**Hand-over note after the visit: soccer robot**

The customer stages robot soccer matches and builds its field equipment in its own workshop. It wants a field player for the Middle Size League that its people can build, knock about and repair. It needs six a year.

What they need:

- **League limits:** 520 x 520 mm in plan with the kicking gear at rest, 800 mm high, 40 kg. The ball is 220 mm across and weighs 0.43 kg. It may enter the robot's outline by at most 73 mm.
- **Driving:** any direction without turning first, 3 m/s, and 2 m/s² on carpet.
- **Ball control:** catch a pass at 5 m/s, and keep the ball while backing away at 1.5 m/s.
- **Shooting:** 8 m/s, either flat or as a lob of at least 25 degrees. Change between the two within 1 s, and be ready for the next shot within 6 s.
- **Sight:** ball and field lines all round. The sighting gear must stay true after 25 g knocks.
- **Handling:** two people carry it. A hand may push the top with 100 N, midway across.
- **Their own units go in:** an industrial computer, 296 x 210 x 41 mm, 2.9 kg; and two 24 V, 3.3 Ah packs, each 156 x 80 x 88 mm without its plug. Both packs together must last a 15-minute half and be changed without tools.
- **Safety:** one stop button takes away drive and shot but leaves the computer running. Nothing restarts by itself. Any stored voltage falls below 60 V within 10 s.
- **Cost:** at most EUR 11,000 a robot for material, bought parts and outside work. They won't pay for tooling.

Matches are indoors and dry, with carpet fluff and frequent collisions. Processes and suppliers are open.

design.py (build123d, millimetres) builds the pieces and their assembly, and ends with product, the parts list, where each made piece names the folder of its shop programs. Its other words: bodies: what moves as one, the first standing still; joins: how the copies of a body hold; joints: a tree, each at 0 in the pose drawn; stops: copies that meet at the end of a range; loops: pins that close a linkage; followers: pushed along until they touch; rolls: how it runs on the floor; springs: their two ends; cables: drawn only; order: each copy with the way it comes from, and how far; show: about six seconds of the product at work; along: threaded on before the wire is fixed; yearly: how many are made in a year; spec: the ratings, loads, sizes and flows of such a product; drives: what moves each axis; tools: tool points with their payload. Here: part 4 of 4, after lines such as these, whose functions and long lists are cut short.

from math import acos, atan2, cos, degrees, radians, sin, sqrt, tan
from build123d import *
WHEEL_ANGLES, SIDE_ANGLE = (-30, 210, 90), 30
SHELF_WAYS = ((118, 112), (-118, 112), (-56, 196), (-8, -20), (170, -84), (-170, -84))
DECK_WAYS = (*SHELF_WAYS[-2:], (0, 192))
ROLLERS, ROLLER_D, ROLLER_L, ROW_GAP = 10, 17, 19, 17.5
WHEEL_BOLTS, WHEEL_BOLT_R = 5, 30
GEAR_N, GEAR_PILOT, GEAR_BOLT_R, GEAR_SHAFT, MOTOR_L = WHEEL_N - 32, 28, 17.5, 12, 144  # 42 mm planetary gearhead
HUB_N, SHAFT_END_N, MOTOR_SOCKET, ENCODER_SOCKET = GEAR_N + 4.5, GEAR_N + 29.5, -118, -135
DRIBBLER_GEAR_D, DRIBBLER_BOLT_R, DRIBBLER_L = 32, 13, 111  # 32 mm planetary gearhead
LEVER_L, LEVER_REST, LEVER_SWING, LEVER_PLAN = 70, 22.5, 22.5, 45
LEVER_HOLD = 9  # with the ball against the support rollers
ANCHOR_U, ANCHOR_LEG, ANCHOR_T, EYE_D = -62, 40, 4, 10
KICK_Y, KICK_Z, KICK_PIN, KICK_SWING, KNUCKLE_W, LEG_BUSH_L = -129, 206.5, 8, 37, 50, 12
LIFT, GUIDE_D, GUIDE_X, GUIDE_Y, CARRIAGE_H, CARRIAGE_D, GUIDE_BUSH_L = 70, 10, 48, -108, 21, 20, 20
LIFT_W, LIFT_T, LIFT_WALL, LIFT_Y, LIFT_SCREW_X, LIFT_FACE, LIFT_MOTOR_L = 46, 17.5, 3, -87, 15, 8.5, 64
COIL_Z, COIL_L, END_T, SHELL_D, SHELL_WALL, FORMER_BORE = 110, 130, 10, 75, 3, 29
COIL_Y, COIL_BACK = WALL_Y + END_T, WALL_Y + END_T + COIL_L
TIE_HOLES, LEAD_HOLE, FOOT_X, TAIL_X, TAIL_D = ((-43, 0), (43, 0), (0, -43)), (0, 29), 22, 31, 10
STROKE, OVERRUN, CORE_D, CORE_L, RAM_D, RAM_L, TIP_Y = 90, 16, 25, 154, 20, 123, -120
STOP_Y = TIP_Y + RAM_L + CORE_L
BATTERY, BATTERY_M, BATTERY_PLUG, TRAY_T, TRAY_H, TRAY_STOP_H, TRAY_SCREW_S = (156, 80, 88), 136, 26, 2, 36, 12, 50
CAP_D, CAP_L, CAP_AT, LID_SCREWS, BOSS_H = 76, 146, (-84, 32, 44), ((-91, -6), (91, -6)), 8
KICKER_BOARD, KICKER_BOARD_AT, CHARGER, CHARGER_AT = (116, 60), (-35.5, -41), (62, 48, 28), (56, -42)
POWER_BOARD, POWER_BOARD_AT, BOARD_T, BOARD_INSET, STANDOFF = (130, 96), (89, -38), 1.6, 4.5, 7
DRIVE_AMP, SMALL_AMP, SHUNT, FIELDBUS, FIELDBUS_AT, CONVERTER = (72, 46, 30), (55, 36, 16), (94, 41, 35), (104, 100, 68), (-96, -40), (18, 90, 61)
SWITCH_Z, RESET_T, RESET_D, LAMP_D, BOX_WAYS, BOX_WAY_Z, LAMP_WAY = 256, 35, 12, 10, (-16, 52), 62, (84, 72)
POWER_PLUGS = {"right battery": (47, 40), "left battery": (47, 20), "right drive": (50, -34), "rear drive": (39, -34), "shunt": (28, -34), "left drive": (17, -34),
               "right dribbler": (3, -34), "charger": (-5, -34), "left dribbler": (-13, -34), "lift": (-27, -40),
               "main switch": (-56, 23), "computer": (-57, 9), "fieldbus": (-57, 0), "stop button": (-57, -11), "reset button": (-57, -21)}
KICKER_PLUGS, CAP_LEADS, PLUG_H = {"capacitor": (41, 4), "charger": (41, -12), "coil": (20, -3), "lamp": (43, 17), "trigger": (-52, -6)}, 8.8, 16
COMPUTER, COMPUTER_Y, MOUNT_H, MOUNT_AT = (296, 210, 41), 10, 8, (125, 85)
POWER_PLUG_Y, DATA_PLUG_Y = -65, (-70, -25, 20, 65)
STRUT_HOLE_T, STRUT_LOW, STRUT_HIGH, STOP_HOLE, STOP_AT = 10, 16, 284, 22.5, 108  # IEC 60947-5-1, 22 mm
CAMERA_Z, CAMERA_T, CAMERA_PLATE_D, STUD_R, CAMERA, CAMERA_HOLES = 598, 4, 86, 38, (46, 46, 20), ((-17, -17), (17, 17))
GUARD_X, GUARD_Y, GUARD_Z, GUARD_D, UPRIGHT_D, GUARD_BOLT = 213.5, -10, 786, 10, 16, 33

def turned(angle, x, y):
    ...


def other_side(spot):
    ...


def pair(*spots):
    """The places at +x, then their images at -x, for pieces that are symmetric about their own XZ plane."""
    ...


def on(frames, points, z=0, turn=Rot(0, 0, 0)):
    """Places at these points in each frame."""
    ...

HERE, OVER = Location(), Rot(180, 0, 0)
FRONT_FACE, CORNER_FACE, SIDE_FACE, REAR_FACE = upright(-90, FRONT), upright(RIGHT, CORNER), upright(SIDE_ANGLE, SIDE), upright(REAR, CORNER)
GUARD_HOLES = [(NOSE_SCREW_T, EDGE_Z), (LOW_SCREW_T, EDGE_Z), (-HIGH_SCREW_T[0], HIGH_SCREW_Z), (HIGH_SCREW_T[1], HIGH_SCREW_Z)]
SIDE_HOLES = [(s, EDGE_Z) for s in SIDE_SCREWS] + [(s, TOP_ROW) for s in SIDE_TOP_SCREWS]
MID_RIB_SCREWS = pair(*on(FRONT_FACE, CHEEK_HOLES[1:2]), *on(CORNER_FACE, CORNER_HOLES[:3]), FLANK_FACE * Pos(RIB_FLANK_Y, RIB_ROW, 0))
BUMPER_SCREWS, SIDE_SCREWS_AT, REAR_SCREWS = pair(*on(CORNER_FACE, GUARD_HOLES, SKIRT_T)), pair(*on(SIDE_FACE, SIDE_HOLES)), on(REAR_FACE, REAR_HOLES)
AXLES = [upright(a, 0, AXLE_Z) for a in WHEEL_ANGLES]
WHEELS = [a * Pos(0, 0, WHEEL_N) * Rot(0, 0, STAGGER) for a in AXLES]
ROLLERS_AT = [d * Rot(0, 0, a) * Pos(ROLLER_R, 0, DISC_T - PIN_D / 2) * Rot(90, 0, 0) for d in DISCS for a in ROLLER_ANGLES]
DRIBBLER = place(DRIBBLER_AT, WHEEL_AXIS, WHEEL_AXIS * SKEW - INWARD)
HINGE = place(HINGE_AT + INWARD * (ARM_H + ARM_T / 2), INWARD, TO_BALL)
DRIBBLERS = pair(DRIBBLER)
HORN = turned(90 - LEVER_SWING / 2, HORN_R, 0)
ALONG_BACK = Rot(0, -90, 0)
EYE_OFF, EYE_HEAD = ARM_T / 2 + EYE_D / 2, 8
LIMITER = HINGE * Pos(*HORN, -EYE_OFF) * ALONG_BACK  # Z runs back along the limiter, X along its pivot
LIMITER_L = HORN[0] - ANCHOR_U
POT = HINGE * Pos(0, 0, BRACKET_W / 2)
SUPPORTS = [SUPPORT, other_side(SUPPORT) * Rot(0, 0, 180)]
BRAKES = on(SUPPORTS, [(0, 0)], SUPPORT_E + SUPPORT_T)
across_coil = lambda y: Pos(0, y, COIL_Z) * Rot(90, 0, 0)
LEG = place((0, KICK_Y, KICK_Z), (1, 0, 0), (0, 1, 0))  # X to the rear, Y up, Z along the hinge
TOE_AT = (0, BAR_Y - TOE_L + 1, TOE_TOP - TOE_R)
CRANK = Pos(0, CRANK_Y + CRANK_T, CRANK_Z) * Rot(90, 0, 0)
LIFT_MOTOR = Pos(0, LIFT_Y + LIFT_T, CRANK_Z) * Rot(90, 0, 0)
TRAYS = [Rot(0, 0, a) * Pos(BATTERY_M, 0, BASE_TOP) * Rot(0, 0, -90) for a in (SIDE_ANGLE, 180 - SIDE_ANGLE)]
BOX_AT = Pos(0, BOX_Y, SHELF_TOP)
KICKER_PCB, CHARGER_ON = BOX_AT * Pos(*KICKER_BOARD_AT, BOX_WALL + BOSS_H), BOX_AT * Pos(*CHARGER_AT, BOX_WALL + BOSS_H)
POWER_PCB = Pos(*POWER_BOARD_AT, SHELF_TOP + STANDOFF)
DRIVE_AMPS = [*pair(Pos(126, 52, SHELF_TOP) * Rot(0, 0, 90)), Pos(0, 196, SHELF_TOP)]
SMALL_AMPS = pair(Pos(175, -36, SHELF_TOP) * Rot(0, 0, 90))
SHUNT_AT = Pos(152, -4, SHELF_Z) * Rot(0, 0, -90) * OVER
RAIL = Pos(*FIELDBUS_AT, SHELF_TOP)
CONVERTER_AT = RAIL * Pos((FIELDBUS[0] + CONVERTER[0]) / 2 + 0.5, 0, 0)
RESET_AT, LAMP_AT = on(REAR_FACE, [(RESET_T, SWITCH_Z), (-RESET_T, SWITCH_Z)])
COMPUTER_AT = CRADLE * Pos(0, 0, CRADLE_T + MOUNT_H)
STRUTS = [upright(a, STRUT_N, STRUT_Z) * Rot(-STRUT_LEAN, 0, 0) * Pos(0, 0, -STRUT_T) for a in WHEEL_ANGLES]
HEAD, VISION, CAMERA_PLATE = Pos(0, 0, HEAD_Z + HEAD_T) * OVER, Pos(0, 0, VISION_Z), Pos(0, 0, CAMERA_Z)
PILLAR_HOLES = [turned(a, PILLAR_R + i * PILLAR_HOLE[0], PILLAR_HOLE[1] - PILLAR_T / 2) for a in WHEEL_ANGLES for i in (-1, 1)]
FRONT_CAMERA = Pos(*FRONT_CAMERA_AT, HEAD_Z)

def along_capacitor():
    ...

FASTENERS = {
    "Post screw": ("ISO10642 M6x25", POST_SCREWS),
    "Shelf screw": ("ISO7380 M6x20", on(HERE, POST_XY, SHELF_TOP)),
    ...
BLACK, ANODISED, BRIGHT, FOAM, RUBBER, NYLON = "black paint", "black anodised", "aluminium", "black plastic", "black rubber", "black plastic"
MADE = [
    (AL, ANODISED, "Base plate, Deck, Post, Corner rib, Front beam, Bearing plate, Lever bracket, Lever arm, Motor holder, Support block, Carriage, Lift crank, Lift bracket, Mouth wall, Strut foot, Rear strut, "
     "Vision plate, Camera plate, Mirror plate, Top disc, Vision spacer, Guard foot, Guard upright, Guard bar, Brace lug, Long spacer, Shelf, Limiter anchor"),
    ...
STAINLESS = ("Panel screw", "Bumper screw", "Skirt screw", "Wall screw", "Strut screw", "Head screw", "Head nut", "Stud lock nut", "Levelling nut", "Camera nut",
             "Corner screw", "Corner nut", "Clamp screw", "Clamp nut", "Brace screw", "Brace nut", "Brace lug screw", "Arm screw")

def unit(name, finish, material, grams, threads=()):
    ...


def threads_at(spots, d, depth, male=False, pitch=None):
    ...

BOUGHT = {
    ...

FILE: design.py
    "Computer": unit("industrial computer 24 V 60 W, with wide-range input from 9 to 36 V", BLACK, "aluminium", 2900),
    "Computer mount": {"bought": "FOOT 20x8"},
    "Shelf grommet": unit("rubber grommet 26 mm for 4 mm sheet", RUBBER, "rubber", 3),
    "Deck grommet": unit("rubber grommet 26 mm for 5 mm sheet", RUBBER, "rubber", 3),
    "Front camera": unit("USB camera 5 V with lens", NYLON, "aluminium", 24),
    "Mirror camera": unit("USB colour camera 5 V, C mount", BLACK, "aluminium", 75, threads_at(on(HERE, CAMERA_HOLES, 0, OVER), 3, 6) + threads_at([Pos(0, 0, CAMERA[2])], 25.4, 6, pitch=0.794)),
    "Lens": unit("C-mount lens 6 mm", BLACK, "aluminium", 55, threads_at([HERE], 25.4, 4, True, 0.794)),
}


def nth(names, k=0, each=1):
    """The k-th lot of copies of these pieces."""
    return [f"{name}-{k * each + i + 1}" for name in names.split(", ") for i in range(each)]


def every(names, count):
    return nth(names, 0, count)


def way(spot, axis="z_dir"):
    return getattr(Plane(spot), axis)


def put(what, source=(0, 0, 1), travel=60, **more):
    return {"put": what, "from": tuple(source), "travel": travel, **more}


def one_by_one(what, source=(0, 0, 1), travel=60):
    return [put([name], source, travel) for name in what]


def screw(name, k=0, each=None, first=0):
    """Steps for the k-th lot of this fastener, or for all from the first on; each comes along its own axis."""
    standard, spots = FASTENERS[name]
    each, steps = each or len(spots) - first, {}
    for i in range(first + k * each, first + (k + 1) * each):
        steps.setdefault(tuple(round(v, 6) for v in way(spots[i])), []).append(f"{name}-{i + 1}")
    return [put(names, source, float(standard.partition("x")[2] or 10) + 2) for source, names in steps.items()]


def group(name, steps, source, travel=60, **more):
    return [{"group": name, "steps": steps}, put([f"@{name}"], source, travel, **more)]


def hinge(name, parent, spot, limits=None, **more):
    return {"name": name, "type": "hinge", "on": parent, "moves": name, "at": tuple(spot.position), "axis": tuple(way(spot)), **({"range": limits} if limits else {}), **more}


WHEEL_NAMES, SIDES = ("right wheel", "left wheel", "rear wheel"), ("right", "left")
X, Y, Z = Vector(1, 0, 0), Vector(0, 1, 0), Vector(0, 0, 1)
HINGES, LIMITERS = pair(HINGE), pair(LIMITER)
bodies, joints, joins, loops, stops, springs, drives = {"frame": ["Base plate-1"]}, [], [], [], [], [], []

for k, name in enumerate(WHEEL_NAMES):
    bodies[name] = (nth("Drive shaft, Omni wheel hub, Hub washer, Hub screw, Wheel bearing inner ring", k) + nth("Omni wheel disc, Omni wheel cover", k, 2)
                    + nth("Roller pin", k, 2 * ROLLERS) + nth("Wheel screw, Wheel nut", k, WHEEL_BOLTS))
    joints.append(hinge(name, "frame", WHEELS[k]))
    for i in range(2 * ROLLERS * k, 2 * ROLLERS * (k + 1)):
        bodies[f"roller {i + 1}"] = nth("Omni roller", i) + nth("Roller bush", i, 2)
        joins += [[bush, *nth("Omni roller", i), "press"] for bush in nth("Roller bush", i, 2)]
        joints.append(hinge(f"roller {i + 1}", name, ROLLERS_AT[i]))
    joins += [[*nth("Wheel bearing inner ring, Omni wheel hub", k), "press"]]
    joins += [[dowel, "Base plate-1", "press"] for dowel in nth("Block dowel", k, 2)]
    drives.append({"joint": name, "by": nth("Drive gearmotor, Drive shaft", k), "rated": 1.7, "peak": 7, "speed": 3480})

for k, side in enumerate(SIDES):
    lever, dribbler, limiter, support = (f"{side} {part}" for part in ("lever", "dribbler", "limiter", "support roller"))
    hand = (HERE, OVER)[k]  # both levers lift toward the positive end of their range
    bodies[lever] = nth("Lever arm, Motor holder, Dribbler gearmotor, Hinge shaft, Arm set screw, Potentiometer rotor, Limiter pivot", k) + nth("Arm screw, Motor tie", k, 2) + nth("Dribbler motor screw", k, 4)
    bodies[dribbler] = nth("Dribbler shaft, Dribbler hub, Dribbler tyre, Dribbler set screw", k)
    bodies[limiter] = nth("Limiter eye, Limiter rod, Limiter washer, Lever spring", k)
    bodies[support] = nth("Support shaft, Yellow support roller, White support roller, Support spacer, Brake armature, Brake set screw", k) + nth("Support bearing inner ring", k, 2)
    pivot = HINGES[k] * hand * Pos(*HORN, (-EYE_OFF, EYE_OFF)[k])
    joints += [hinge(lever, "frame", HINGES[k] * hand, [0, LEVER_SWING]), hinge(dribbler, lever, DRIBBLERS[k]), hinge(limiter, lever, pivot, [-LEVER_SWING - 1, 0]), hinge(support, "frame", SUPPORTS[k])]
    seat, anchor = (tuple((LIMITERS[k] * Pos(0, 0, z)).position) for z in (EYE_HEAD, LIMITER_L))
    loops.append({"between": [limiter, "frame"], "type": "slot", "at": tuple((LIMITERS[k] * Pos(0, 0, LIMITER_L + ANCHOR_T / 2)).position), "axis": tuple(way(pivot)), "along": tuple(way(LIMITERS[k]))})
    springs.append({"copy": nth("Lever spring", k)[0], "from": [limiter, seat], "to": ["frame", anchor]})
    stops += [{"joint": lever, "at": 0, "between": nth("Limiter washer, Limiter anchor", k)}, {"joint": lever, "at": LEVER_SWING, "between": nth("Lever arm, Lever buffer", k)}]
    drives.append({"joint": dribbler, "by": nth("Dribbler gearmotor, Dribbler shaft", k), "rated": 0.18, "peak": 0.63, "speed": 6000})
    joins += [[*nth(both, k), "glue"] for both in ("Dribbler tyre, Dribbler hub", "Lever buffer, Limiter anchor")]
    joins += [[*nth("Yellow support roller, Support shaft", k), "press"], [*nth("White support roller, Support shaft", k), "press"]]
    for i in (2 * k, 2 * k + 1):
        joins += [[*nth("Hinge block", i), *nth("Lever bracket", k), "glue"], [*nth("Hinge bush, Hinge block", i), "press"]]
        joins += [[*nth("Motor tie", i), *nth("Dribbler gearmotor", k), "tie"], [*nth("Door nut", i), *nth("Side skirt", k), "press"], [*nth("Hold insert", i), *nth("Hand hold", k), "press"]]
        joins += [[*nth("Support bearing outer ring", i), *nth("Support block", k), "press"], [*nth("Support bearing inner ring", i), *nth("Support shaft", k), "press"]]
    panel, corner_pad = f"{side.title()} corner panel-1", f"{side.title()} corner pad-1"
    joins += [[corner_pad, *nth("Bumper plate", k), "glue"], [*nth("Side pad, Battery door", k), "glue"], [*nth("High pad", k), panel, "glue"], [*nth("Short strip", 4 + k), "Rear pad-1", "glue"]]
    joins += [[strip, under, "glue"] for strips, under in (("Short strip", panel), ("Corner strip", corner_pad), ("Side strip", *nth("Side pad", k))) for strip in nth(strips, k, 2)]
    joins += [[*nth("Leg bush", k), "Carriage-1", "press"], [*nth("Guide bush", k), "Carriage-1", "press"]]
    joins += [[*nth("Battery strap, Battery tray", k), "tie"], [*nth("Battery strap, Battery", k), "tie"], [*nth("Computer strap", k), "Computer tray-1", "tie"], [*nth("Computer strap", k), "Computer-1", "tie"]]  # closed by hook and loop

bodies["plunger"] = nth("Plunger core, Plunger ram, Plunger stop, Plunger stud, Plunger screw")
bodies["lift crank"] = nth("Lift shaft, Lift crank, Crank pin, Crank set screw, Crank bearing inner ring")
bodies["pin height"] = nth("Carriage, Leg buffer") + every("Leg bush, Guide bush", 2)
bodies["kicker leg"] = nth("Kicker bar, Kicker knuckle, Leg shaft, Leg set screw") + every("Bar screw", 2)
joints += [
    {"name": "plunger", "type": "slide", "on": "frame", "moves": "plunger", "at": (0, TIP_Y, COIL_Z), "axis": (0, -1, 0), "range": [0, STROKE]},
    hinge("lift crank", "frame", CRANK, [0, 180]),
    {"name": "pin height", "type": "slide", "on": "frame", "moves": "pin height", "at": (0, GUIDE_Y, KICK_Z), "axis": (0, 0, 1), "range": [0, LIFT]},
    hinge("kicker leg", "pin height", LEG * OVER, [0, KICK_SWING]),
]
loops.append({"between": ["pin height", "lift crank"], "type": "slot", "at": (0, GUIDE_Y + CARRIAGE_D / 2 - 3, KICK_Z), "axis": (0, 1, 0), "along": (1, 0, 0)})
stops += [{"joint": "plunger", "at": 0, "between": nth("Plunger stop, Tail buffer")}, {"joint": "plunger", "at": STROKE, "between": nth("Plunger stop, Cushion")},
          {"joint": "kicker leg", "at": 0, "between": nth("Kicker bar, Leg pad")}, {"joint": "kicker leg", "at": KICK_SWING, "between": nth("Kicker knuckle, Leg buffer")}]
springs.append({"copy": "Return spring-1", "from": ["frame", (0, COIL_BACK + END_T, COIL_Z)], "to": ["plunger", (0, STOP_Y, COIL_Z)]})
# The solenoid works in pulses only: rated is its mean pull over one stroke
drives += [{"joint": "plunger", "by": nth("Solenoid coil, Plunger core"), "rated": 300, "peak": 540, "speed": 9000},
           {"joint": "lift crank", "by": nth("Lift gearmotor, Lift shaft"), "rated": 0.4, "peak": 1.2, "speed": 270}]
joins += [[*nth(both), kind] for kind, pairs in {
    "press": ("Crank pin, Lift crank", "Front bush, Front end plate", "Rear bush, Rear end plate", "Solenoid dowel, Base plate",
              "Crank bearing inner ring, Lift crank", "Crank bearing outer ring, Lift bracket"),
    "glue": ("Leg pad, Mouth wall", "Leg buffer, Carriage", "Cushion, Rear end plate", "Tail buffer, Tail plate", "Rear pad, Rear panel", "Radio, Rear strut"),
    "snap": ("Main switch, Rear panel", "Reset button, Rear panel", "Charge lamp, Rear panel", "Fieldbus stack, Mounting rail", "Fieldbus supply, Mounting rail"),
    "linked": ("Solenoid coil, Coil former",)}.items() for both in pairs]
joins += [[mount, "Computer-1", "glue"] for mount in every("Computer mount", 4)]
for tape, strut, shield in zip(every("Shield tape", 3), [*every("Front strut", 2), "Rear strut-1"], ["Front shield-1", "Front shield-1", "Rear shield-1"]):
    joins += [[tape, strut, "glue"], [tape, shield, "glue"]]


def drive_unit_steps(k):
    out, steps = way(AXLES[k]), [put(nth("Omni wheel hub", k))]
    for row, side in ((2 * k, out), (2 * k + 1, -out)):
        steps.append(put(nth("Omni wheel disc", row), side, 30))
        for i in range(row * ROLLERS, (row + 1) * ROLLERS):
            along = way(ROLLERS_AT[i])
            bushes = [put([bush], end, 12) for bush, end in zip(nth("Roller bush", i, 2), (along, -along))]
            steps += group(f"pinned roller {i + 1}", [put(nth("Omni roller", i)), *bushes, put(nth("Roller pin", i), along, 30)], side, 20)
        steps.append(put(nth("Omni wheel cover", row), side, 30))
    steps += [*screw("Wheel screw", k, WHEEL_BOLTS), *screw("Wheel nut", k, WHEEL_BOLTS), put(nth("Wheel bearing inner ring, Wheel bearing outer ring", k), out, 15)]
    wheel = group(f"omni wheel {k + 1}", steps, out, 40)
    motor = [put(nth("Motor block", k)), put(nth("Drive gearmotor, Drive shaft", k), -out, 40), *screw("Gearhead screw", k, 4)]
    return [*group(f"drive unit {k + 1}", [*motor, *wheel, put(nth("Hub washer", k), out, 35), *screw("Hub screw", k, 1)], Z, 120), *screw("Block screw", k, 2)]


def support_steps(k):
    out = way(SUPPORTS[k])
    shaft = [put(nth("Support shaft", k)), *one_by_one(nth("White support roller, Yellow support roller", k), -out, 30), put(nth("Support spacer", k), out, 65)]
    bearings = [put(nth("Support bearing inner ring, Support bearing outer ring", i), out, 40) for i in (2 * k, 2 * k + 1)]
    brake = [put(nth("Brake magnet, Brake armature", k), out, 30), *screw("Brake screw", k, 2), *screw("Brake set screw", k, 1)]
    return [*group(f"support {k + 1}", [put(nth("Support block", k)), bearings[0], *group(f"support shaft {k + 1}", shaft, -out, 65), put(nth("Bearing spacer", k), out, 55), bearings[1], *brake], Z), *screw("Support screw", k, 4)]


def lever_steps(k):
    inward, axis, back = way(HINGES[k]), way(DRIBBLERS[k]), way(LIMITERS[k])
    ears = [step for i, side in ((2 * k, inward), (2 * k + 1, -inward))
            for step in group(f"hinge mount {i + 1}", [put(nth("Hinge block", i)), put(nth("Hinge bush", i), -side, 12)], side, 15)]
    arm = [put(nth("Motor holder", k)), put(nth("Dribbler gearmotor, Dribbler shaft", k), -axis, 50), *screw("Dribbler motor screw", k, 4),
           put(nth("Dribbler hub", k), axis, 25), *screw("Dribbler set screw", k, 1), put(nth("Dribbler tyre", k), axis, 30), {"put": nth("Motor tie", k, 2), "in_place": "tied"}]
    steps = [put(nth("Lever bracket", k)), *ears, put(nth("Lever arm", k), -back, 30), put(nth("Hinge shaft", k), inward, 45), *screw("Arm set screw", k, 1),
             put(nth("Potentiometer mount", k), inward, 8), put(nth("Lever potentiometer, Potentiometer rotor", k), inward, 15), *screw("Potentiometer screw", k, 1),
             *group(f"dribbler {k + 1}", arm, -back, 60), *screw("Arm screw", k, 2)]
    return [*group(f"lever {k + 1}", steps, -back, 80), put(nth("Limiter anchor", k)), *screw("Bracket screw", k, 2), put(nth("Lever buffer", k), Z, 30),
            *group(f"limiter {k + 1}", [put(nth("Limiter eye", k)), put(nth("Lever spring", k), back, 60)], Z, 30),
            put(nth("Limiter pivot", k), -inward, 22), *group(f"limiter rod {k + 1}", [put(nth("Limiter rod", k)), put(nth("Limiter washer", k), -back, 55)], back, 52)]


def skirt_steps(k):
    corner, side, name = way(pair(CORNER_FACE)[k]), way(pair(SIDE_FACE)[k]), SIDES[k].title()
    skirt = [put(nth("Side skirt", k)), put(nth("Door nut", k, 2), -side, 5)]
    panel = [put([f"{name} corner panel-1"]), put(nth("Corner rib", 2 * k), -corner), *screw("Panel screw", k, len(MID_RIB_SCREWS) // 2)]
    return [*group(f"side skirt {k + 1}", skirt, side), *screw("Skirt screw", k, len(SIDE_HOLES)), put(nth("Door pin", k, 2), side, 15),
            *group(f"corner panel {k + 1}", panel, corner, 80), put(nth("Bumper plate", k), corner), *screw("Bumper screw", k, len(GUARD_HOLES)),
            put([f"{name} corner pad-1", *nth("High pad", k), *nth("Short strip", k, 2)], corner), put(nth("Corner strip", k, 2), corner)]


def battery_steps(k):
    """A pack goes in through its hatch and over the tray's stop; its door needs no tool."""
    side = way(pair(SIDE_FACE)[k])
    door = [put(nth("Battery door", k)), put(nth("Side pad", k), side), put(nth("Side strip", k, 2), side)]
    return [{"put": nth("Battery", k), "path": [tuple(Z * TRAY_STOP_H), tuple(side * 120)]}, {"put": nth("Battery strap", k), "in_place": "threaded"},
            {"group": f"door {k + 1}", "steps": door}, {"put": [f"@door {k + 1}"], "path": [tuple(Z * 12), tuple(side * 40)]}, put(nth("Thumb screw", k, 2), side, 12)]


solenoid = [
    put(nth("Rear end plate")), put(nth("Rear bush"), Y, 25), put(every("Tail rod", 2), Y, 20), *screw("Tail rod screw"), put(nth("Cushion"), Y, 150),
    *group("coil", [put(nth("Coil former")), {"put": nth("Solenoid coil"), "in_place": "wound"}, put(nth("Coil shell"), -Y, 130)], -Y, 20),
    *group("front end", [put(nth("Front end plate")), put(nth("Front bush"), Y, 15)], -Y, 30), *screw("Tie rod"), *screw("Tie nut"), put(nth("Return spring"), Y, 150),
    *group("plunger", [put(nth("Plunger core")), put(nth("Plunger stud"), -Y, 20), put(nth("Plunger ram"), -Y, 20), put(nth("Plunger stop"), Y, 10), *screw("Plunger screw")], Y, 280),
    *group("tail", [put(nth("Tail plate")), put(nth("Tail buffer"), -Y, 10)], Y, 20), *screw("Tail plate screw")]
leg = [
    put(nth("Carriage")), put(every("Guide bush", 2) + nth("Leg buffer"), Z, 30), put(nth("Leg bush"), X, 15), put(nth("Leg bush", 1), -X, 15),
    put(nth("Kicker knuckle"), -Y, 30), put(nth("Leg shaft"), X, 80), *screw("Leg set screw"), put(nth("Kicker bar"), -Y, 20), *screw("Bar screw")]
lift = [
    put(nth("Lift bracket")), put(nth("Lift gearmotor, Lift shaft"), Y, 20), *screw("Lift motor screw"),
    *group("crank", [put(nth("Lift crank")), put(nth("Crank pin"), -Y, 10), put(nth("Crank bearing inner ring, Crank bearing outer ring"), Y, 20)], -Y, 25), *screw("Crank set screw")]
kicker_box = [
    put(nth("Kicker box")), *screw("Box screw"), put(nth("Kicker board, Charger"), Z, 90), *screw("Kicker board screw"), *screw("Charger screw"),
    put(nth("Capacitor"), Z, 90), put(nth("Kicker box lid"), Z, 25), *screw("Lid screw")]
shelf = [
    put(nth("Shelf")), put(every("Shelf grommet", len(SHELF_WAYS)), Z, 10), put(every("Long spacer", 6)), *screw("Spacer screw"),
    put(every("Plate stay", 3) + nth("Shunt regulator"), -Z), *screw("Stay screw"), *screw("Shunt screw"), *lever_steps(0), *lever_steps(1),
    put(every("Guide rod", 2)), *screw("Guide screw", 0, 2), *group("leg", leg, Z, 100), *group("lift", lift, Y, 12), *screw("Lift bracket screw"), *kicker_box,
    put(every("Drive amplifier", 3) + every("Dribbler amplifier", 2) + every("Board spacer", 4) + nth("Mounting rail")), *screw("Amplifier screw"), *screw("Rail screw"),
    put(nth("Fieldbus stack")), put(nth("Fieldbus supply")), put(nth("Power board")), *screw("Power board screw")]
deck = [
    put(nth("Deck")), put(every("Deck grommet", len(DECK_WAYS)), Z, 10), put(nth("Front beam, Rear rail") + every("Skirt rail", 2) + ["Corner rib-2", "Corner rib-4"], -Z),
    *screw("Beam screw"), *screw("Deck edge screw"), put(every("Strut foot", 3) + every("Guard foot", 2)), *screw("Foot screw"), *screw("Guard foot screw"),
    *[step for k in (0, 1) for step in group(f"hand hold {k + 1}", [put(nth("Hand hold", k)), *screw("Hold insert", k, 2)], -Z)], *screw("Hold screw")]
vision = [
    put(nth("Vision plate")), *screw("Camera stud"), put(every("Stud lock nut", 3)), put(every("Levelling nut", 3)),
    *group("camera", [put(nth("Camera plate")), put(nth("Mirror camera"), Z, 30), *screw("Camera screw"), put(nth("Lens"), Z, 10)], Z), put(every("Camera nut", 3), Z, 25),
    put(every("Mirror pillar", 3)), *screw("Pillar screw", 0, len(PILLAR_HOLES)),
    *group("mirror", [put(nth("Mirror plate")), put(nth("Mirror"), -Z), put(nth("Top disc")), *screw("Mirror screw")], Z),
    *[{"put": nth("Pillar screw", 3 + k, 2), "path": [(0, 0, -12), (*turned(a, 60, 0), 0)]} for k, a in enumerate(WHEEL_ANGLES)]]
head = [
    put(nth("Head plate")),
    *[step for k in (0, 1) for step in group(f"brace {k + 1}", [put(nth("Brace lug", k)), put(nth("Guard brace", k), -Y), *screw("Brace lug screw", k, 1)], -Z, 20)], *screw("Lug screw"),
    put(every("Vision spacer", 3)), *group("vision", vision, Z), *screw("Vision screw"), put(nth("Front camera"), -Z), *screw("Front camera screw")]
rear_strut = [put(nth("Rear strut")), put(nth("Emergency stop button"), way(STRUTS[2]), 20), put(nth("Stop contact, Radio"), -way(STRUTS[2]), 20),
              *group("head", head, -way(STRUTS[2])), *screw("Head screw", 2, 2), *screw("Head nut", 2, 2)]
guard_top = [put(nth("Guard bar")), put(nth("Guard corner"), X, 40), put(nth("Guard corner", 1), -X, 40)]
order = [
    put(nth("Base plate")), put(every("Block dowel", 6) + nth("Solenoid dowel"), Z, 20), *drive_unit_steps(0), *drive_unit_steps(1), *drive_unit_steps(2),
    put(every("Battery tray", 2)), *screw("Tray screw"), *group("solenoid", solenoid, Z, 130), *screw("Solenoid screw"), put(nth("Mouth wall"), Z, 130), *screw("Wall screw"), put(nth("Leg pad"), -Y, 10),
    *support_steps(0), *support_steps(1), put(every("Front glide, Rear glide", 2), -Z), *screw("Glide screw"), put(every("Post", 6)), *screw("Post screw"),
    *group("shelf", shelf, Z, 200), *screw("Shelf screw"), *[put(nth("Bearing plate", k), way(AXLES[k]), 20) for k in range(3)], *screw("Bearing plate screw"),
    *group("deck", deck, Z), *screw("Deck screw"), *screw("Guide screw", 1, 2),
    put(nth("Computer tray")), *screw("Computer tray screw"),
    *group("computer", [put(nth("Computer")), put(every("Computer mount", 4), -Z, 10)], Z), {"put": every("Computer strap", 2), "in_place": "threaded"},
    *group("rear strut", rear_strut, way(STRUTS[2])), *screw("Strut screw", 2, 2), put(nth("Front strut"), way(STRUTS[0])), put(nth("Front strut", 1), way(STRUTS[1])),
    *screw("Strut screw", 0, 4), *screw("Head screw", 0, 4), *screw("Head nut", 0, 4),
    *[step for k in (0, 1) for step in (put(nth("Guard upright", k), Z, 20), put(nth("Guard clamp", k), Z, 180))], *screw("Guard set screw"),
    *screw("Clamp screw"), *screw("Clamp nut"), *screw("Brace screw"), *screw("Brace nut"), *group("guard top", guard_top, Z, 40), *screw("Corner screw"), *screw("Corner nut"),
    *[put(nth("Shield tape", k), way(STRUTS[k]), 10) for k in range(3)], put(nth("Front shield"), -Y), put(nth("Rear shield"), Y, 200),
    *skirt_steps(0), *skirt_steps(1), *screw("Panel screw", first=len(MID_RIB_SCREWS)),
    *group("rear panel", [put(nth("Rear panel")), put(nth("Main switch, Reset button, Charge lamp"), Y, 20)], Y), *screw("Skirt screw", first=len(SIDE_SCREWS_AT)),
    put(nth("Rear pad"), Y), put(nth("Short strip", 2, 2), Y), *battery_steps(0), *battery_steps(1)]


def bent(points, d):
    """Points and directions along a cable that is bent round each of these corners."""
    ways = [(b - a).normalized() for a, b in zip(points, points[1:])]
    turns = [0, *(tan(radians(p.get_angle(q) / 2)) for p, q in zip(ways, ways[1:])), 0]
    room = [(b - a).length / max(s + t, 0.001) for a, b, s, t in zip(points, points[1:], turns, turns[1:])]
    marks = [(points[0], ways[0])]
    for i, corner in enumerate(points[1:]):
        reach = turns[i + 1] * min(10 * d, *room[i:i + 2])
        for point, direction in ((corner - ways[i] * reach, ways[i]), *((corner + w * reach, w) for w in ways[i + 1:i + 2])):
            if (point - marks[-1][0]).length > 1.5:
                marks.append((point, direction))
    return [*marks[:-1], (points[-1], ways[-1])]


def cable(d, start, end, corners, finish=RUBBER, body="frame"):
    """From one socket to another; each looks along its Z, and the first may ride on a moving body. On a board, it runs straight through its plug."""
    def lead(socket):
        plug = PLUG_H * (socket in [*POWER.values(), *KICKER.values()])
        return [socket.position + way(socket) * rise for rise in sorted({0, plug, plug + 4 * d})]

    marks = bent([*lead(start), *map(Vector, corners), *lead(end)[::-1]], d)
    return {"d": d, "finish": finish, "through": [[body if i < 2 else "frame", tuple(p), tuple(w)] for i, (p, w) in enumerate(marks)]}


def both_sides(d, start, end, corners, finish=RUBBER, bodies=("frame", "frame")):
    return [cable(d, start, end, corners, finish, bodies[0]), cable(d, other_side(start), other_side(end), [(-x, y, z) for x, y, z in corners], finish, bodies[1])]


# Sockets
TO_X, TO_Y, FROM_X = Rot(0, 90, 0), Rot(-90, 0, 0), ALONG_BACK
POWER = {name: POWER_PCB * Pos(*at, BOARD_T) for name, at in POWER_PLUGS.items()}
KICKER = {name: KICKER_PCB * Pos(*at, BOARD_T) for name, at in KICKER_PLUGS.items()}
PACKS = on(TRAYS, [(0, BATTERY_PLUG)], TRAY_T + BATTERY[2] + 8)
drive_amp = lambda k, x, row: DRIVE_AMPS[k] * Pos(x, row * (DRIVE_AMP[1] / 2 - 7), DRIVE_AMP[2])
small_amp = lambda k, x, row: SMALL_AMPS[k] * Pos(x, row * (SMALL_AMP[1] / 2 - 7), SMALL_AMP[2])
charger = lambda x, row: CHARGER_ON * Pos(x, row * (CHARGER[1] / 2 - 7), CHARGER[2])
terminal = lambda k, y: RAIL * Pos(FIELDBUS[0] / 2 - 6 - 12 * k, y, FIELDBUS[2])
converter = lambda y: CONVERTER_AT * Pos(0, y, CONVERTER[2])
motor_socket = lambda k: AXLES[k] * Pos(24, 0, GEAR_N + MOTOR_SOCKET) * TO_X
encoder_socket = lambda k: AXLES[k] * Pos(22, 0, GEAR_N + ENCODER_SOCKET) * TO_X
data_plug = lambda k: COMPUTER_AT * Pos(-COMPUTER[0] / 2 - 20, DATA_PLUG_Y[k], 26.5) * FROM_X
capacitor = lambda y: BOX_AT * along_capacitor() * Pos(0, y, CAP_L + 7)

# Rails:   BUS     two 24 V packs, each through 4 mm2, a 40 A fuse and an ideal diode: 27 A in all at rated power, 79 A for a second at most
#          LOGIC   BUS through 5 A and the main switch, 3 A: the computer, and the fieldbus stack through its converter; both run down to 9 V
#          HOLD    LOGIC through the stop button and a relay that the reset button pulls in, 0.3 A: the main relay's coil, the stack's outputs, the kicker board
#          MOTOR   BUS through the 100 A relay, 18 A, 72 A peak: three drive amplifiers of 20 A, 40 A peak, for motors that draw 24 A at most,
#                  and the shunt regulator, which takes what they return; each through 2.5 mm2, a 20 A fuse and an XT60 plug
#          AUX     MOTOR through 7.5 A, 4 A: two dribbler amplifiers, the charger, and the stack's terminal for the lift
#          350 V   charger to capacitor, 0.2 A; capacitor to coil through the kicker board's two IGBTs, 95 A at most, for up to 30 ms
#          5 V     the computer's USB, 1.5 A: both cameras and the radio
# Drivers: each drive motor and its encoder on a drive amplifier; each dribbler motor with its tachometer, its lever's potentiometer
#          and its support roller's brake on a dribbler amplifier; the lift motor and its encoder on the fieldbus stack's motor terminal.
#          The stack commands the amplifiers, arms the kicker board together with the charger, and fires it.
# Stop:    the stop button and the main switch both drop HOLD. The main relay opens, the drive amplifiers brake the wheels into the shunt
#          regulator (270 J from full speed), the IGBTs lose their gate supply, and the capacitor is dumped under 60 V in 8 s. After the
#          stop button the computer stays on, and nothing starts again until the reset button is pressed.
# Each cable holds all cores that its unit needs, but for the capacitor's two single leads.
# Most of the cables' plugs, and the ties that hold the cables to posts and struts, are left out
cables = [
    cable(9, PACKS[0], POWER["right battery"], [(102, 129, 193), (120, 80, 243)], "red rubber"),  # right pack
    cable(9, PACKS[1], POWER["left battery"], [(-111, 116, 186), (-116, 104, 224), (-140, -37, 310), (68, -13, 252)], "red rubber"),  # left pack
    cable(7, POWER["right drive"], drive_amp(0, -18, 1), [(136, -13, 245)]),  # right drive amplifier's supply
    cable(7, POWER["left drive"], drive_amp(1, -18, -1), [(-79, -38, 288)]),  # left drive amplifier's supply
    cable(7, POWER["rear drive"], drive_amp(2, 18, -1), [(128, 27, 260), (104, 177, 240)]),  # rear drive amplifier's supply
    cable(7, POWER["shunt"], SHUNT_AT * Pos(24, SHUNT[1] / 2 - 7, SHUNT[2]), [(175, -88, 242), (164, -67, 135)]),  # shunt regulator
    *both_sides(7, motor_socket(0), drive_amp(0, 18, 1), [(67, 44, 136), (116, 120, 180), (125, 115, 273)]),  # front drive motors
    *both_sides(3.5, encoder_socket(0), drive_amp(0, 18, -1), [(72, 64, 143), (121, 124, 170), (132, 87, 236)]),  # their encoders
    cable(7, motor_socket(2), drive_amp(2, -18, -1), [(-37, 122, 132), (-55, 193, 186), (-68, 197, 245)]),  # rear drive motor
    cable(3.5, encoder_socket(2), drive_amp(2, -4, 1), [(-45, 193, 163), (-53, 196, 231)]),  # its encoder
    cable(3, terminal(0, 30), drive_amp(0, -18, -1), [(97, -7, 251)], "grey rubber"),  # right drive amplifier's commands
    cable(3, terminal(4, 10), drive_amp(1, -18, 1), [(-118, 1, 269)], "grey rubber"),  # left drive amplifier's commands
    cable(3, terminal(4, 30), drive_amp(2, -18, 1), [(-105, 12, 280), (-100, 170, 270)], "grey rubber"),  # rear drive amplifier's commands
    cable(3.5, POWER["right dribbler"], small_amp(0, -13, 1), [(107, -63, 231)]),  # right dribbler amplifier's supply
    cable(3.5, POWER["left dribbler"], small_amp(1, -13, -1), [(-11, -52, 268), (-150, -52, 278)]),  # left dribbler amplifier's supply
    cable(3, terminal(0, -4), small_amp(0, 13, 1), [(-37, -43, 273)], "grey rubber"),  # right dribbler amplifier's commands
    cable(3, terminal(4, -8), small_amp(1, 13, -1), [(-156, -34, 267)], "grey rubber"),  # left dribbler amplifier's commands
    *both_sides(4, DRIBBLER * Pos(0, 0, -DRIBBLER_L) * OVER, small_amp(0, -13, -1), [(140, -150, 128), (112, -118, 140), (160, -110, 158), (184, -71, 224)], "blue rubber", ("right lever", "left lever")),  # dribbler motors and tachometers
    *both_sides(3, POT * Rot(0, 0, -135) * Pos(10.5, 0, 6) * TO_X, small_amp(0, 0, -1), [(155, -99, 169), (193, -67, 218)]),  # lever potentiometers
    *both_sides(3, BRAKES[0] * Pos(0, 11, 8) * TO_Y, small_amp(0, 0, 1), [(157, -134, 145), (164, -79, 197), (171, -53, 220)]),  # brakes
    cable(3.5, LIFT_MOTOR * Pos(0, 11, 5 - LIFT_MOTOR_L) * TO_Y, terminal(1, 12), []),  # lift motor and encoder
    cable(3.5, POWER["lift"], terminal(1, -32), [(17, -75, 267)]),  # supply of the terminals for lift and outputs
    cable(4, POWER["charger"], charger(-8, 1), [(64, -42, 267)]),  # charger's supply
    cable(3, terminal(2, 22), charger(6, 1), [(48, 3, 256), (58, 42, 247)], "grey rubber"),  # charger's enable and monitor
    cable(4, charger(-12, -1), KICKER["charger"], [(26, 32, 247)], "red rubber"),  # charger's output
    cable(4, capacitor(-16), KICKER["capacitor"] * Pos(-CAP_LEADS / 2, 0, 0), [(80, 88, 266)], "red rubber"),  # capacitor, plus
    cable(4, capacitor(16), KICKER["capacitor"] * Pos(CAP_LEADS / 2, 0, 0), [(76, 81, 259)]),  # capacitor, minus
    cable(7, KICKER["coil"], across_coil(COIL_BACK - 4.3) * Pos(*LEAD_HOLE) * OVER, [(-17, -8, 257), (-8, -29, 174), (-38, 37, 182)], "red rubber"),  # coil
    cable(3, terminal(2, 40), KICKER["trigger"], [(-12, 2, 265), (-23, 21, 256)], "grey rubber"),  # kicker board's supply, arming and trigger
    cable(4, KICKER["lamp"], LAMP_AT * Pos(0, 0, -18) * OVER, [(67, 84, 267), (90, 182, 267)], "red rubber"),  # charge lamp
    cable(4, POWER["fieldbus"], converter(-24), [(-9, -67, 268)]),  # fieldbus supply's input
    cable(3, converter(-8), terminal(5, -18), [(-48, -52, 266)]),  # its output
    cable(4, POWER["main switch"], REAR_FACE * Pos(0, SWITCH_Z, -17) * OVER, [(58, 0, 257), (104, -1, 253), (108, 163, 257)]),  # main switch
    cable(3, POWER["reset button"], RESET_AT * Pos(0, 0, -18) * OVER, [(99, -24, 234), (106, 163, 252)]),  # reset button
    cable(4, POWER["stop button"], STRUTS[2] * Pos(15, STOP_AT, -24) * TO_X, [(58, -37, 256), (106, 21, 266), (103, 167, 271), (80, 170, 279), (0, 192, 268), (0, 190, 315), (-28, 177, 361)], "red rubber"),  # stop button
    cable(5, COMPUTER_AT * Pos(COMPUTER[0] / 2 + 30, POWER_PLUG_Y, 30) * TO_X, POWER["computer"], [(194, -52, 372), (140, -46, 382), (112, -24, 352), (140, 4, 348), (186, -14, 350), (177, -104, 279)]),  # computer's supply
    cable(4.5, data_plug(0), RAIL * Pos(-FIELDBUS[0] / 2, -30, 44) * FROM_X, [(-181, -86, 312)]),  # network
    cable(4.5, data_plug(1), CAMERA_PLATE * Pos(0, 0, CAMERA_T - 26) * OVER, [(-187, -19, 367), (-120, -13, 351), (112, -12, 348), (130, 40, 352), (60, 120, 356), (-24, 140, 372), (-18, 138, 440), (-16, 84, 520), (0, 0, 528)]),  # mirror camera

    cable(4, data_plug(2), FRONT_CAMERA * Pos(0, 10, -11) * TO_Y, [(-186, 10, 362), (-150, -34, 352), (-100, -36, 352), (100, -34, 352), (150, -58, 352), (166, -92, 366), (128, -72, 440), (84, -40, 505), (36, 4, 536), (8, 6, 540)]),  # front camera
    cable(3.5, data_plug(3), STRUTS[2] * Pos(12, 152, -9) * OVER, [(-184, 96, 352), (-110, 100, 349), (-20, 112, 350), (-8, 126, 392)], "grey rubber"),  # radio
]


def dribbling(spin, lever):
    """Both levers at this angle; a positive spin rolls the ball forward, and the support rollers turn with it."""
    return {name: value for side, hand in zip(SIDES, (1, -1)) for name, value in ((f"{side} dribbler", hand * spin), (f"{side} lever", lever), (f"{side} support roller", -hand * spin))}


product = {
    "name": "Soccer robot with three omni wheels",
    "yearly": 6,
    "pieces": {
        **{name: {"folder": name.lower().replace(" ", "_"), "material": material, "finish": finish} for material, finish, names in MADE for name in names.split(", ")},
        **BOUGHT,
        **{name: {"bought": standard, **({"finish": "stainless steel"} if name in STAINLESS else {})} for name, (standard, _) in FASTENERS.items()},
    },
    "bodies": bodies,
    "joins": joins,
    "joints": joints,
    "stops": stops,
    "loops": loops,
    "springs": springs,
    "followers": [{"joint": "kicker leg", "between": nth("Kicker bar, Plunger ram"), "toward": -1}],  # in a shot it flies on to its buffer
    "drives": drives,
    "rolls": {"along": (*turned(-70, 1, 0), 0), "wheels": [[name, *nth("Omni roller", k, 2 * ROLLERS)] for k, name in enumerate(WHEEL_NAMES)]},
    # The payload is the ball, which rolls on the floor and is struck by the toe, not carried
    "tools": [{"on": "Kicker bar-1", "at": TOE_AT, "payload_kg": 0.43}],
    "cables": cables,
    "order": order,
    "show": [
        {"move": {"roll": 600, **dribbling(1200, LEVER_HOLD)}, "seconds": 1.5},  # runs forward with the ball
        {"move": {"plunger": STROKE, **dribbling(1200, 0)}, "seconds": 0.3},
        {"move": {"plunger": 0}, "seconds": 0.5},
        {"move": dribbling(900, LEVER_SWING), "seconds": 0.3},  # takes a pass, which throws the levers back
        {"move": {"roll": 0, "lift crank": 180, **dribbling(-300, LEVER_HOLD)}, "seconds": 1.8},  # backs off with the ball and raises the leg
        {"move": {"plunger": STROKE, **dribbling(-300, 0)}, "seconds": 0.3},  # a flat pass
        {"move": {"plunger": 0}, "seconds": 0.5},
        {"move": {"lift crank": 0}, "seconds": 0.9},
    ],
    "spec": {
        "size": [510, 500, 795],
        "grams": 37000,
        "volts": 24,
        "watts": 620,  # all at rated power; play draws about 250
        "run_hours": 0.25,  # one half of a match
        "work": [{"drive": "lift crank", "by": "motor", "out": "pin height", "travel": LIFT, "newtons": 5, "rated": 400}],
        "loads": [{"on": "Kicker bar-1", "newtons": 900, "way": (0, 1, 0), "at": TOE_AT},  # the ball's peak force in a lob
                  {"on": "Guard bar-1", "newtons": 100, "way": (0, 1, 0), "at": (0, GUARD_Y, GUARD_Z)}],  # a hand
    },
}
